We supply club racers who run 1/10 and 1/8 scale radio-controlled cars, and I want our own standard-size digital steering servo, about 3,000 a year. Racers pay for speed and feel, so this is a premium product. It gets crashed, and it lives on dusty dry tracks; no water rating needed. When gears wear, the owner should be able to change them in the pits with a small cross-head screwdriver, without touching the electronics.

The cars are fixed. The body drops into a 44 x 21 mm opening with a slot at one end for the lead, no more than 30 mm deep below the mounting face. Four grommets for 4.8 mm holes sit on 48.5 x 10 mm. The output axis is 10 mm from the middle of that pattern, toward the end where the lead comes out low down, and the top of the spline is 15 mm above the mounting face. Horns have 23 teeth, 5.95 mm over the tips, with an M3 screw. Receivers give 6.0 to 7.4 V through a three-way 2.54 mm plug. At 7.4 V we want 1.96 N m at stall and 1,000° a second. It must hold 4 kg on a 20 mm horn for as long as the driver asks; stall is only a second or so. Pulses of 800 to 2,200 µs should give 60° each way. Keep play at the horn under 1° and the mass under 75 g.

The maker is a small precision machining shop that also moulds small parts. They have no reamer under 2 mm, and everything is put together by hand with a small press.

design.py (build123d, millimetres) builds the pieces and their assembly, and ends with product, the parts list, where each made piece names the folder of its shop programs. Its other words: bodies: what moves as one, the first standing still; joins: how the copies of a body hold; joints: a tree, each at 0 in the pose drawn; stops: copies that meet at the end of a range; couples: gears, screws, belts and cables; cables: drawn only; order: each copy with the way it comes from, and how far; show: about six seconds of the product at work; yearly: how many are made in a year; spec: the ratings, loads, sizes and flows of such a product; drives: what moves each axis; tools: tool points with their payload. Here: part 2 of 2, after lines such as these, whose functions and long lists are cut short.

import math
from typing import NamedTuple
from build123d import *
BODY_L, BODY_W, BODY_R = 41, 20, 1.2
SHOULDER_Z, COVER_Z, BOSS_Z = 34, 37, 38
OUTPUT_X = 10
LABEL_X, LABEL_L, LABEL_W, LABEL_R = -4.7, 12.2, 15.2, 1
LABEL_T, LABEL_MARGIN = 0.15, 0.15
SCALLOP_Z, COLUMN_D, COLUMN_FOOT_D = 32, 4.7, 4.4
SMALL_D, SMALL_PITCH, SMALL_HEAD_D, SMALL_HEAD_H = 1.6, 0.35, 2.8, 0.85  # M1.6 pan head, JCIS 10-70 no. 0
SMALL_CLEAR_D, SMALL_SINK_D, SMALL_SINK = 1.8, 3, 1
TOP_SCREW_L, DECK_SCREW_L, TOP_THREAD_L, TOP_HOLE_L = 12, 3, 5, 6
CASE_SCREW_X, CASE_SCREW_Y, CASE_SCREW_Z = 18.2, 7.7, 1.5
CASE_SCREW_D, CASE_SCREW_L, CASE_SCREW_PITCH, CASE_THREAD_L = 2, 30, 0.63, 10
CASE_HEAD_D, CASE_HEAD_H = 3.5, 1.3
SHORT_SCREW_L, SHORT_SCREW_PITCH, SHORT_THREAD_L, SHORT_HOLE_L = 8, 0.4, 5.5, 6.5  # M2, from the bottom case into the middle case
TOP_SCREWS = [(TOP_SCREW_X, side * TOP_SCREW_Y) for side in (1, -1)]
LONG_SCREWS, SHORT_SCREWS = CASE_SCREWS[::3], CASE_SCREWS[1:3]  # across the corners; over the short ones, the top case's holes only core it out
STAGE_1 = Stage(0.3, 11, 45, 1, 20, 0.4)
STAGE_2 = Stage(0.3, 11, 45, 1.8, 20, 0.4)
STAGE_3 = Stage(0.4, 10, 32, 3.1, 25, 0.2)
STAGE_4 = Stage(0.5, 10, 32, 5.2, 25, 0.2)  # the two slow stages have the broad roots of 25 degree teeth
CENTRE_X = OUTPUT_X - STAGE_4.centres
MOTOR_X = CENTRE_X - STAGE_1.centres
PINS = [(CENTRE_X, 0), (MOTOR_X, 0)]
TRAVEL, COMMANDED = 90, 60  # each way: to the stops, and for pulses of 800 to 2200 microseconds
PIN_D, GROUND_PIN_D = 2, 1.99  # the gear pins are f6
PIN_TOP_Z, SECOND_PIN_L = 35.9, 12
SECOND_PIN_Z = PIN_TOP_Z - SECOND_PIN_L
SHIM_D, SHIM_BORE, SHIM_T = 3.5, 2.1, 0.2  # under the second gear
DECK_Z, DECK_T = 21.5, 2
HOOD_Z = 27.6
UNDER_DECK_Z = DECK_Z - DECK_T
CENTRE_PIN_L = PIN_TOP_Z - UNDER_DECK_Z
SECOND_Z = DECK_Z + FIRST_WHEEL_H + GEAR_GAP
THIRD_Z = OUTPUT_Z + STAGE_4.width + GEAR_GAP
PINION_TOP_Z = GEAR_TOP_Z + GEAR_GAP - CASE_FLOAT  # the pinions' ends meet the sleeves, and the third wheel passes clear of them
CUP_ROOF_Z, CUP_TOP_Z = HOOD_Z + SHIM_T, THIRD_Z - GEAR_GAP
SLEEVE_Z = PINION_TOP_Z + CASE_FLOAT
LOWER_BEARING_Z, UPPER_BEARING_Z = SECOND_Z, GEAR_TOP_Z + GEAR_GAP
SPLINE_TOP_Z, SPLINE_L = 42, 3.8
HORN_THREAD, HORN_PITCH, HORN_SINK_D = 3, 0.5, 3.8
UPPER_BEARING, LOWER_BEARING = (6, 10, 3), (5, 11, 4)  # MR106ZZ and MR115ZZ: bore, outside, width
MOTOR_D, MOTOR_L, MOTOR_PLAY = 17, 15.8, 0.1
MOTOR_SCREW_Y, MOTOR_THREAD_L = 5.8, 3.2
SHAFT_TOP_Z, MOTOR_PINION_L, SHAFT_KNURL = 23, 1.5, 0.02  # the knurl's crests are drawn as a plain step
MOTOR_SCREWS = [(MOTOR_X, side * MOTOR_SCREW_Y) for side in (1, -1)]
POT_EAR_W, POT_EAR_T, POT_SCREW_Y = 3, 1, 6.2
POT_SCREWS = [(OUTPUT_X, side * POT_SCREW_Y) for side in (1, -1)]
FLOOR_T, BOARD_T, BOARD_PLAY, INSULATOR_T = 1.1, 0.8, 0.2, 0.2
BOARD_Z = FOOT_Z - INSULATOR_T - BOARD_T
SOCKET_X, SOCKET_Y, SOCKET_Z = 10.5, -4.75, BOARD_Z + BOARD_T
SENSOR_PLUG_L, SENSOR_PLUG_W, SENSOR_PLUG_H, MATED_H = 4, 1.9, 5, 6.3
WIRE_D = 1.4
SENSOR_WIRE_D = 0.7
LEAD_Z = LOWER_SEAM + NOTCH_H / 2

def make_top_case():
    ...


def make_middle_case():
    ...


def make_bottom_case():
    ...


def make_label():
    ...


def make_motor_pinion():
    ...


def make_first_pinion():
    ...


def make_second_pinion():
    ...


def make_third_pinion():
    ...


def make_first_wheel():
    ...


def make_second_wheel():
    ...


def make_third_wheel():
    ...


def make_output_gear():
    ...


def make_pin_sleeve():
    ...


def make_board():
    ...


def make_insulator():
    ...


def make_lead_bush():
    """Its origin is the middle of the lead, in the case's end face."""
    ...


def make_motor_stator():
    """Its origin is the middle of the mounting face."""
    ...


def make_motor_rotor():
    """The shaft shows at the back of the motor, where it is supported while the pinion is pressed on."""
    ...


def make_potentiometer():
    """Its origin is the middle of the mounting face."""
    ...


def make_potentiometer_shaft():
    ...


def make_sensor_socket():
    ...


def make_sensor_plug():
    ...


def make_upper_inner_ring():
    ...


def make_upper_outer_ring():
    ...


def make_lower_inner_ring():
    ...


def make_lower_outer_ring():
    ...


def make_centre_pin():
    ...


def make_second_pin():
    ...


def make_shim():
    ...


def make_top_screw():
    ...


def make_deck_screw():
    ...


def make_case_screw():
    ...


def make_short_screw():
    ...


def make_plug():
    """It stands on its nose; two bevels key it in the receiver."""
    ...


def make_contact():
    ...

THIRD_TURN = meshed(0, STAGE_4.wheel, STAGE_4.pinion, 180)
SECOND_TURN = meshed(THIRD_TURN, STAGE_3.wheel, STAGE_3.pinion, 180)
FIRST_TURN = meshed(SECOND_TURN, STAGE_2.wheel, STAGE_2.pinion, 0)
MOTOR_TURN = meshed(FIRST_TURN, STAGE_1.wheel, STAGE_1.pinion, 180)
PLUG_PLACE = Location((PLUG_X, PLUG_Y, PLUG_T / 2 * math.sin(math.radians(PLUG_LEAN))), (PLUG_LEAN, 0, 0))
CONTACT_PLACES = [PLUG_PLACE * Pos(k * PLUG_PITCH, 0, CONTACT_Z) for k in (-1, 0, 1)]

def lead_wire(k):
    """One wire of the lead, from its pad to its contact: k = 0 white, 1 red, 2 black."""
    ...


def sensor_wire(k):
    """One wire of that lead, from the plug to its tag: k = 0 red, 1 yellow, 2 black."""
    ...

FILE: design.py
if __name__ == "__main__":
    sleeve, contact = make_pin_sleeve(), make_contact()
    top_screw, deck_screw, case_screw, short_screw = make_top_screw(), make_deck_screw(), make_case_screw(), make_short_screw()
    assembly = Compound(children=[
        Location((0, 0, 0)) * make_middle_case(),  # Middle case-1
        Location((0, 0, 0)) * make_top_case(),  # Top case-1
        Location((0, 0, 0)) * make_bottom_case(),  # Bottom case-1
        Location((LABEL_X, 0, COVER_Z - LABEL_T)) * make_label(),  # Label-1
        Location((OUTPUT_X, 0, LOWER_BEARING_Z)) * make_output_gear(),  # Output gear-1
        Location((OUTPUT_X, 0, UPPER_BEARING_Z)) * make_upper_inner_ring(),  # Upper bearing inner ring-1
        Location((OUTPUT_X, 0, UPPER_BEARING_Z)) * make_upper_outer_ring(),  # Upper bearing outer ring-1
        Location((OUTPUT_X, 0, LOWER_BEARING_Z)) * make_lower_inner_ring(),  # Lower bearing inner ring-1
        Location((OUTPUT_X, 0, LOWER_BEARING_Z)) * make_lower_outer_ring(),  # Lower bearing outer ring-1
        Pos(CENTRE_X, 0, PINION_TOP_Z) * Rot(0, 0, THIRD_TURN) * Rot(180, 0, 0) * make_third_pinion(),  # Third pinion-1
        Location((CENTRE_X, 0, THIRD_Z), (0, 0, THIRD_TURN)) * make_third_wheel(),  # Third wheel-1
        Location((MOTOR_X, 0, CUP_ROOF_Z), (0, 0, SECOND_TURN)) * make_second_pinion(),  # Second pinion-1
        Location((MOTOR_X, 0, SECOND_Z), (0, 0, SECOND_TURN)) * make_second_wheel(),  # Second wheel-1
        Location((CENTRE_X, 0, DECK_Z), (0, 0, FIRST_TURN)) * make_first_pinion(),  # First pinion-1
        Location((CENTRE_X, 0, DECK_Z), (0, 0, FIRST_TURN)) * make_first_wheel(),  # First wheel-1
        Location((MOTOR_X, 0, SHAFT_TOP_Z - MOTOR_PINION_L), (0, 0, MOTOR_TURN)) * make_motor_pinion(),  # Motor pinion-1
        Location((CENTRE_X, 0, UNDER_DECK_Z)) * make_centre_pin(),  # Centre pin-1
        Location((MOTOR_X, 0, SECOND_PIN_Z)) * make_second_pin(),  # Second pin-1
        Location((MOTOR_X, 0, HOOD_Z)) * make_shim(),  # Shim-1
        *[Location((x, y, SLEEVE_Z)) * sleeve for x, y in PINS],  # Pin sleeve
        Location((MOTOR_X, 0, UNDER_DECK_Z)) * make_motor_stator(),  # Motor stator-1
        Location((MOTOR_X, 0, UNDER_DECK_Z)) * make_motor_rotor(),  # Motor rotor-1
        Location((OUTPUT_X, 0, UNDER_DECK_Z)) * make_potentiometer(),  # Potentiometer-1
        Location((OUTPUT_X, 0, UNDER_DECK_Z)) * make_potentiometer_shaft(),  # Potentiometer shaft-1
        Location((0, 0, BOARD_Z)) * make_board(),  # Board-1
        Location((0, 0, BOARD_Z + BOARD_T)) * make_insulator(),  # Insulator-1
        Location((SOCKET_X, SOCKET_Y, SOCKET_Z)) * make_sensor_socket(),  # Sensor socket-1
        Location((SOCKET_X, SOCKET_Y, SOCKET_Z + MATED_H - SENSOR_PLUG_H)) * make_sensor_plug(),  # Sensor plug-1
        Location((BODY_L / 2, 0, LEAD_Z)) * make_lead_bush(),  # Lead bush-1
        PLUG_PLACE * make_plug(),  # Plug-1
        *[place * contact for place in CONTACT_PLACES],  # Contact
        *[Location((x, y, SCALLOP_Z)) * top_screw for x, y in TOP_SCREWS],  # Top screw
        *[Location((x, y, DECK_Z - SMALL_SINK)) * deck_screw for x, y in MOTOR_SCREWS],  # Deck screw
        *[Location((x, y, UNDER_DECK_Z - POT_EAR_T), (180, 0, 0)) * deck_screw for x, y in POT_SCREWS],  # Deck screw
        *[Location((x, y, CASE_SCREW_Z), (180, 0, 0)) * case_screw for x, y in LONG_SCREWS],  # Case screw
        *[Location((x, y, CASE_SCREW_Z), (180, 0, 0)) * short_screw for x, y in SHORT_SCREWS],  # Short screw
    ])


# ---- Product
UP, DOWN = [0, 0, 1], [0, 0, -1]
FIRST_GEAR_SLIP = 0.4  # the first gear is lowered this far off its place, then pushed under the hood
MOTOR = f"brushless motor {MOTOR_D} x {MOTOR_L}, 2 mm shaft with knurled end, three-phase with Hall sensors, 7.4 V, 32700 rpm, 17 mN m at 8 A"
POTENTIOMETER = "rotary potentiometer 5 kOhm, 9 mm, 220 degrees, flatted and split shaft"
PLUG = "servo plug, three-way, 2.54 pitch, with gold-plated crimp contacts"
GREASE = "synthetic lithium grease with MoS2, NLGI 1"  # on both pins, the thrust faces and all teeth; 0.3 g in all


def made(folder, material, finish):
    return {"folder": folder, "material": material, "finish": finish}


def thread(male, d, pitch, start, end):
    return {"male": male, "d": d, "pitch": pitch, "from": start, "to": end}


def small_screw(length):
    return {"bought": f"pan head screw M1.6x{length}, cross recess PH0, JCIS 10-70, with locking patch", "material": "steel", "finish": "blackened steel",
            "threads": [thread(True, SMALL_D, SMALL_PITCH, [0, 0, 0], [0, 0, -length])]}


def hard_pin(length):
    return {"bought": f"ground pin {PIN_D} f6 x {length:g}, hardened", "material": "bearing steel 100Cr6", "finish": "steel"}


def bearing(name, sizes):
    return {"bought": f"ball bearing {name} {sizes[0]} x {sizes[1]} x {sizes[2]}", "material": "bearing steel 100Cr6", "finish": "steel"}


def hinge(name, x, z, **more):
    return {"name": name, "type": "hinge", "on": "case", "moves": name, "at": [x, 0, z], "axis": UP, **more}


def put(*copies, way=UP, travel=20):
    return {"put": list(copies), "from": way, "travel": travel}


def greased(step):
    return {**step, "grease": GREASE}


product = {
    "name": "Standard-size brushless digital servo",
    "yearly": 3000,
    "pieces": {
        "Top case": made("top_case", "PA6-GF30", "#3c3e42 plastic"),
        "Middle case": made("middle_case", "aluminium 6061-T6", "anodised aluminium"),
        "Bottom case": made("bottom_case", "PA6-GF30", "#3c3e42 plastic"),
        "Label": made("label", "PET", "white plastic"),
        "Output gear": made("output_gear", "aluminium 7075-T6", "aluminium"),
        "Third pinion": made("third_pinion", "aluminium 7075-T6", "aluminium"),
        "Third wheel": made("third_wheel", "aluminium 7075-T6", "aluminium"),
        "Second pinion": made("second_pinion", "aluminium 7075-T6", "aluminium"),
        "Second wheel": made("second_wheel", "aluminium 7075-T6", "aluminium"),
        "First pinion": made("first_pinion", "aluminium 7075-T6", "aluminium"),
        "First wheel": made("first_wheel", "aluminium 7075-T6", "aluminium"),
        "Motor pinion": made("motor_pinion", "brass C360", "brass"),
        "Pin sleeve": made("pin_sleeve", "brass C360", "brass"),
        "Board": made("board", "FR4", "green"),
        "Insulator": made("insulator", "PET", "white plastic"),
        "Lead bush": made("lead_bush", "rubber NBR", "black rubber"),
        "Motor stator": {"bought": MOTOR, "material": "steel", "finish": "steel", "grams": 16,
                         "threads": [thread(False, SMALL_D, SMALL_PITCH, [0, y, 0], [0, y, -MOTOR_THREAD_L]) for x, y in MOTOR_SCREWS]},
        "Motor rotor": {"bought": MOTOR, "material": "steel", "finish": "steel", "grams": 4},
        "Potentiometer": {"bought": POTENTIOMETER, "material": "PBT-GF30", "finish": "black plastic", "grams": 1.2},
        "Potentiometer shaft": {"bought": POTENTIOMETER, "material": "brass", "finish": "brass", "grams": 0.8},
        "Upper bearing inner ring": bearing("MR106ZZ", UPPER_BEARING),
        "Upper bearing outer ring": bearing("MR106ZZ", UPPER_BEARING),
        "Lower bearing inner ring": bearing("MR115ZZ", LOWER_BEARING),
        "Lower bearing outer ring": bearing("MR115ZZ", LOWER_BEARING),
        "Centre pin": hard_pin(CENTRE_PIN_L),
        "Second pin": hard_pin(SECOND_PIN_L),
        "Shim": {"bought": f"shim washer {SHIM_BORE} x {SHIM_D} x {SHIM_T}", "material": "stainless steel 304", "finish": "steel"},
        "Sensor socket": {"bought": "socket JST BM03B-SRSS-TB, three-way, 1 mm pitch", "material": "PA6", "finish": "white plastic", "grams": 0.08},
        "Sensor plug": {"bought": "plug JST SHR-03V-S with crimp contacts, three-way, 1 mm pitch", "material": "PBT-GF30", "finish": "white plastic", "grams": 0.05},
        "Plug": {"bought": PLUG, "material": "PA6", "finish": "#505256 plastic", "grams": 0.25},
        "Contact": {"bought": PLUG, "material": "phosphor bronze", "finish": "gold", "grams": 0.1},
        "Top screw": small_screw(TOP_SCREW_L),
        "Deck screw": small_screw(DECK_SCREW_L),
        "Case screw": {"bought": f"thread-forming pan head screw for plastics {CASE_SCREW_D}x{CASE_SCREW_L}, cross recess PH0", "material": "steel", "finish": "zinc steel",
                       "threads": [thread(True, CASE_SCREW_D, -CASE_SCREW_PITCH, [0, 0, CASE_THREAD_L - CASE_SCREW_L], [0, 0, -CASE_SCREW_L])]},
        "Short screw": {"bought": f"pan head screw M{CASE_SCREW_D}x{SHORT_SCREW_L}, head {CASE_HEAD_D} x {CASE_HEAD_H}, cross recess, with locking patch", "material": "steel",
                        "finish": "blackened steel", "threads": [thread(True, CASE_SCREW_D, SHORT_SCREW_PITCH, [0, 0, 0], [0, 0, -SHORT_SCREW_L])]},
    },
    "bodies": {
        "case": ["Middle case-1"],
        "output": ["Output gear-1", "Upper bearing inner ring-1", "Lower bearing outer ring-1", "Potentiometer shaft-1"],
        "third gear": ["Third pinion-1", "Third wheel-1"],
        "second gear": ["Second pinion-1", "Second wheel-1"],
        "first gear": ["First pinion-1", "First wheel-1"],
        "rotor": ["Motor rotor-1", "Motor pinion-1"],
    },
    "joins": [
        ["Motor pinion-1", "Motor rotor-1", "press"],
        ["First pinion-1", "First wheel-1", "press"],
        ["Second pinion-1", "Second wheel-1", "press"],
        ["Third pinion-1", "Third wheel-1", "press"],
        ["Upper bearing outer ring-1", "Top case-1", "press"],
        ["Lower bearing outer ring-1", "Output gear-1", "press"],

        ["Second pin-1", "Middle case-1", "press"],
        ["Pin sleeve-1", "Top case-1", "press"],
        ["Pin sleeve-2", "Top case-1", "press"],
        ["Motor stator-1", "Board-1", "solder"],
        ["Sensor socket-1", "Board-1", "solder"],
        ["Sensor plug-1", "Sensor socket-1", "press"],
        ["Label-1", "Top case-1", "glue"],
    ],
    "joints": [
        hinge("output", OUTPUT_X, UPPER_BEARING_Z, range=[-TRAVEL, TRAVEL]),  # stop to stop; the controller keeps within COMMANDED
        hinge("third gear", CENTRE_X, THIRD_Z),
        hinge("second gear", MOTOR_X, THIRD_Z),
        hinge("first gear", CENTRE_X, SECOND_Z),
        hinge("rotor", MOTOR_X, UNDER_DECK_Z),
    ],
    "stops": [{"joint": "output", "at": end, "between": ["Output gear-1", "Top case-1"]} for end in (-TRAVEL, TRAVEL)],
    "couples": [
        {"follows": "third gear", "drive": "output", "ratio": -STAGE_4.ratio, "between": ["Third pinion-1", "Output gear-1"]},
        {"follows": "second gear", "drive": "third gear", "ratio": -STAGE_3.ratio, "between": ["Second pinion-1", "Third wheel-1"]},
        {"follows": "first gear", "drive": "second gear", "ratio": -STAGE_2.ratio, "between": ["First pinion-1", "Second wheel-1"]},
        {"follows": "rotor", "drive": "first gear", "ratio": -STAGE_1.ratio, "between": ["Motor pinion-1", "First wheel-1"]},
    ],
    # The closed case sheds about 4 W. Holding "rated" takes 0.8 / 171 = 4.7 mN m, so 2.2 A and 3.9 W at most, as friction then helps the motor;
    # driving against it takes 3.2 A and 8.5 W, at 40% duty; stall is for a second.
    "drives": [{"joint": "output", "by": ["Motor stator-1", "Motor rotor-1"], "rated": 0.8, "peak": 1.96, "speed": 1000, "brake": False}],
    # The working torque lifts 4 kg on a 20 mm horn. The horn is the user's, so the tool point is on the spline
    "tools": [{"on": "Output gear-1", "at": [OUTPUT_X, 0, SPLINE_TOP_Z], "payload_kg": 4}],
    # Rails: VBAT, 6.0 to 7.4 V from the receiver through the red and black wires (J1), 8 A in bursts at stall;
    #        VMOTOR, the same behind the 5 milliohm shunt R20, for the bridges and their gate drivers;
    #        +5V from the regulator U2, 40 mA, for the controller U1, the current amplifier U6, the Hall sensors and the potentiometer.
    # Motor: three half bridges Q1 to Q6 on VMOTOR with push-pull gate drivers U3 to U5, through its three phase pins (J2), soldered in the board.
    # Hall sensors: +5V, ground and three inputs of U1, through the motor's five signal pins (J3).
    # Potentiometer: +5V, wiper to U1's converter, and ground, through the three sensor wires and their keyed plug (J4).
    # Command: the receiver's pulse, through the white wire to U1's capture input, timed by the 16 MHz resonator Y1.
    # There is no brake, fan or stop button: the drive stops when the receiver's supply is cut.
    # Overload: U1 reads the current through R20 and U6, at 0.5 V an ampere. It keeps this under 8 A in a reversal, sums the winding's heat
    #           from it, and falls back to 2.2 A after a second of stall; its own temperature sensor derates that in a hot case.
    # The lead is one flat three-core cable, 22 AWG, drawn as three wires side by side
    "cables": [
        *[{"d": WIRE_D, "finish": colour, "through": lead_wire(k)} for k, colour in enumerate(("white plastic", "red plastic", "black plastic"))],
        *[{"d": SENSOR_WIRE_D, "finish": colour, "through": sensor_wire(k)} for k, colour in enumerate(("red plastic", "yellow plastic", "black plastic"))],
    ],
    "order": [
        {"group": "motor", "steps": [{"put": ["Motor stator-1", "Motor rotor-1"]}, put("Motor pinion-1")]},  # the anvil bears on the shaft's tail, not on the can
        # The lead is soldered on the bench, through its bush. The potentiometer's plug goes in with this unit held just under the case.
        {"group": "electrics", "steps": [
            {"put": ["Board-1"]}, put("Sensor socket-1"), put("Insulator-1"),
            put("Lead bush-1"), put("Plug-1", "Contact-1", "Contact-2", "Contact-3"), put("Sensor plug-1")]},
        {"group": "first gear", "steps": [{"put": ["First wheel-1"]}, put("First pinion-1")]},
        {"group": "second gear", "steps": [{"put": ["Second wheel-1"]}, put("Second pinion-1")]},
        {"group": "third gear", "steps": [{"put": ["Third pinion-1"]}, put("Third wheel-1")]},
        {"group": "output gear", "steps": [{"put": ["Output gear-1"]}, put("Lower bearing outer ring-1", "Lower bearing inner ring-1", way=DOWN)]},
        {"group": "top case", "steps": [
            {"put": ["Top case-1"]}, put("Pin sleeve-1", "Pin sleeve-2", way=DOWN), put("Upper bearing outer ring-1", "Upper bearing inner ring-1", way=DOWN)]},
        {"put": ["Middle case-1"]},
        put("Second pin-1"),

        put("Potentiometer-1", "Potentiometer shaft-1", way=DOWN, travel=35),
        put("Deck screw-3", "Deck screw-4", way=DOWN, travel=30),
        put("@motor", way=DOWN, travel=30),
        put("Deck screw-1", "Deck screw-2"),
        put("@electrics", way=DOWN, travel=30),  # over the motor's pins, which are soldered once the board lies on the foot
        put("Bottom case-1", way=DOWN),
        put("Short screw-1", "Short screw-2", way=DOWN),  # these stay in when the owner changes gears
        greased({"put": ["@first gear"], "path": [[FIRST_GEAR_SLIP, 0, 0], [0, 0, 20]]}),
        greased(put("Centre pin-1")),  # by hand through the first gear, until it stands on the motor
        greased(put("Shim-1")),
        greased(put("@second gear")),
        greased(put("@output gear")),
        greased(put("@third gear")),
        put("@top case", travel=25),
        put("Top screw-1", "Top screw-2"),
        put("Case screw-1", "Case screw-2", way=DOWN, travel=35),
        put("Label-1"),
    ],
    "show": [
        {"move": {"output": COMMANDED / 2}, "seconds": 0.8},
        {"move": {"output": -COMMANDED / 2}, "seconds": 1.2},
        {"move": {"output": COMMANDED}, "seconds": 1.4},
        {"move": {"output": -COMMANDED}, "seconds": 1.8},
        {"move": {"output": 0}, "seconds": 1},
    ],
    "spec": {
        "grams": 65,
        "volts": 7.4,
        "mates": [["Output gear-1", f"M{HORN_THREAD}"]],
        "loads": [{"joint": "output", "newton_metres": 1.96}],
    },
}
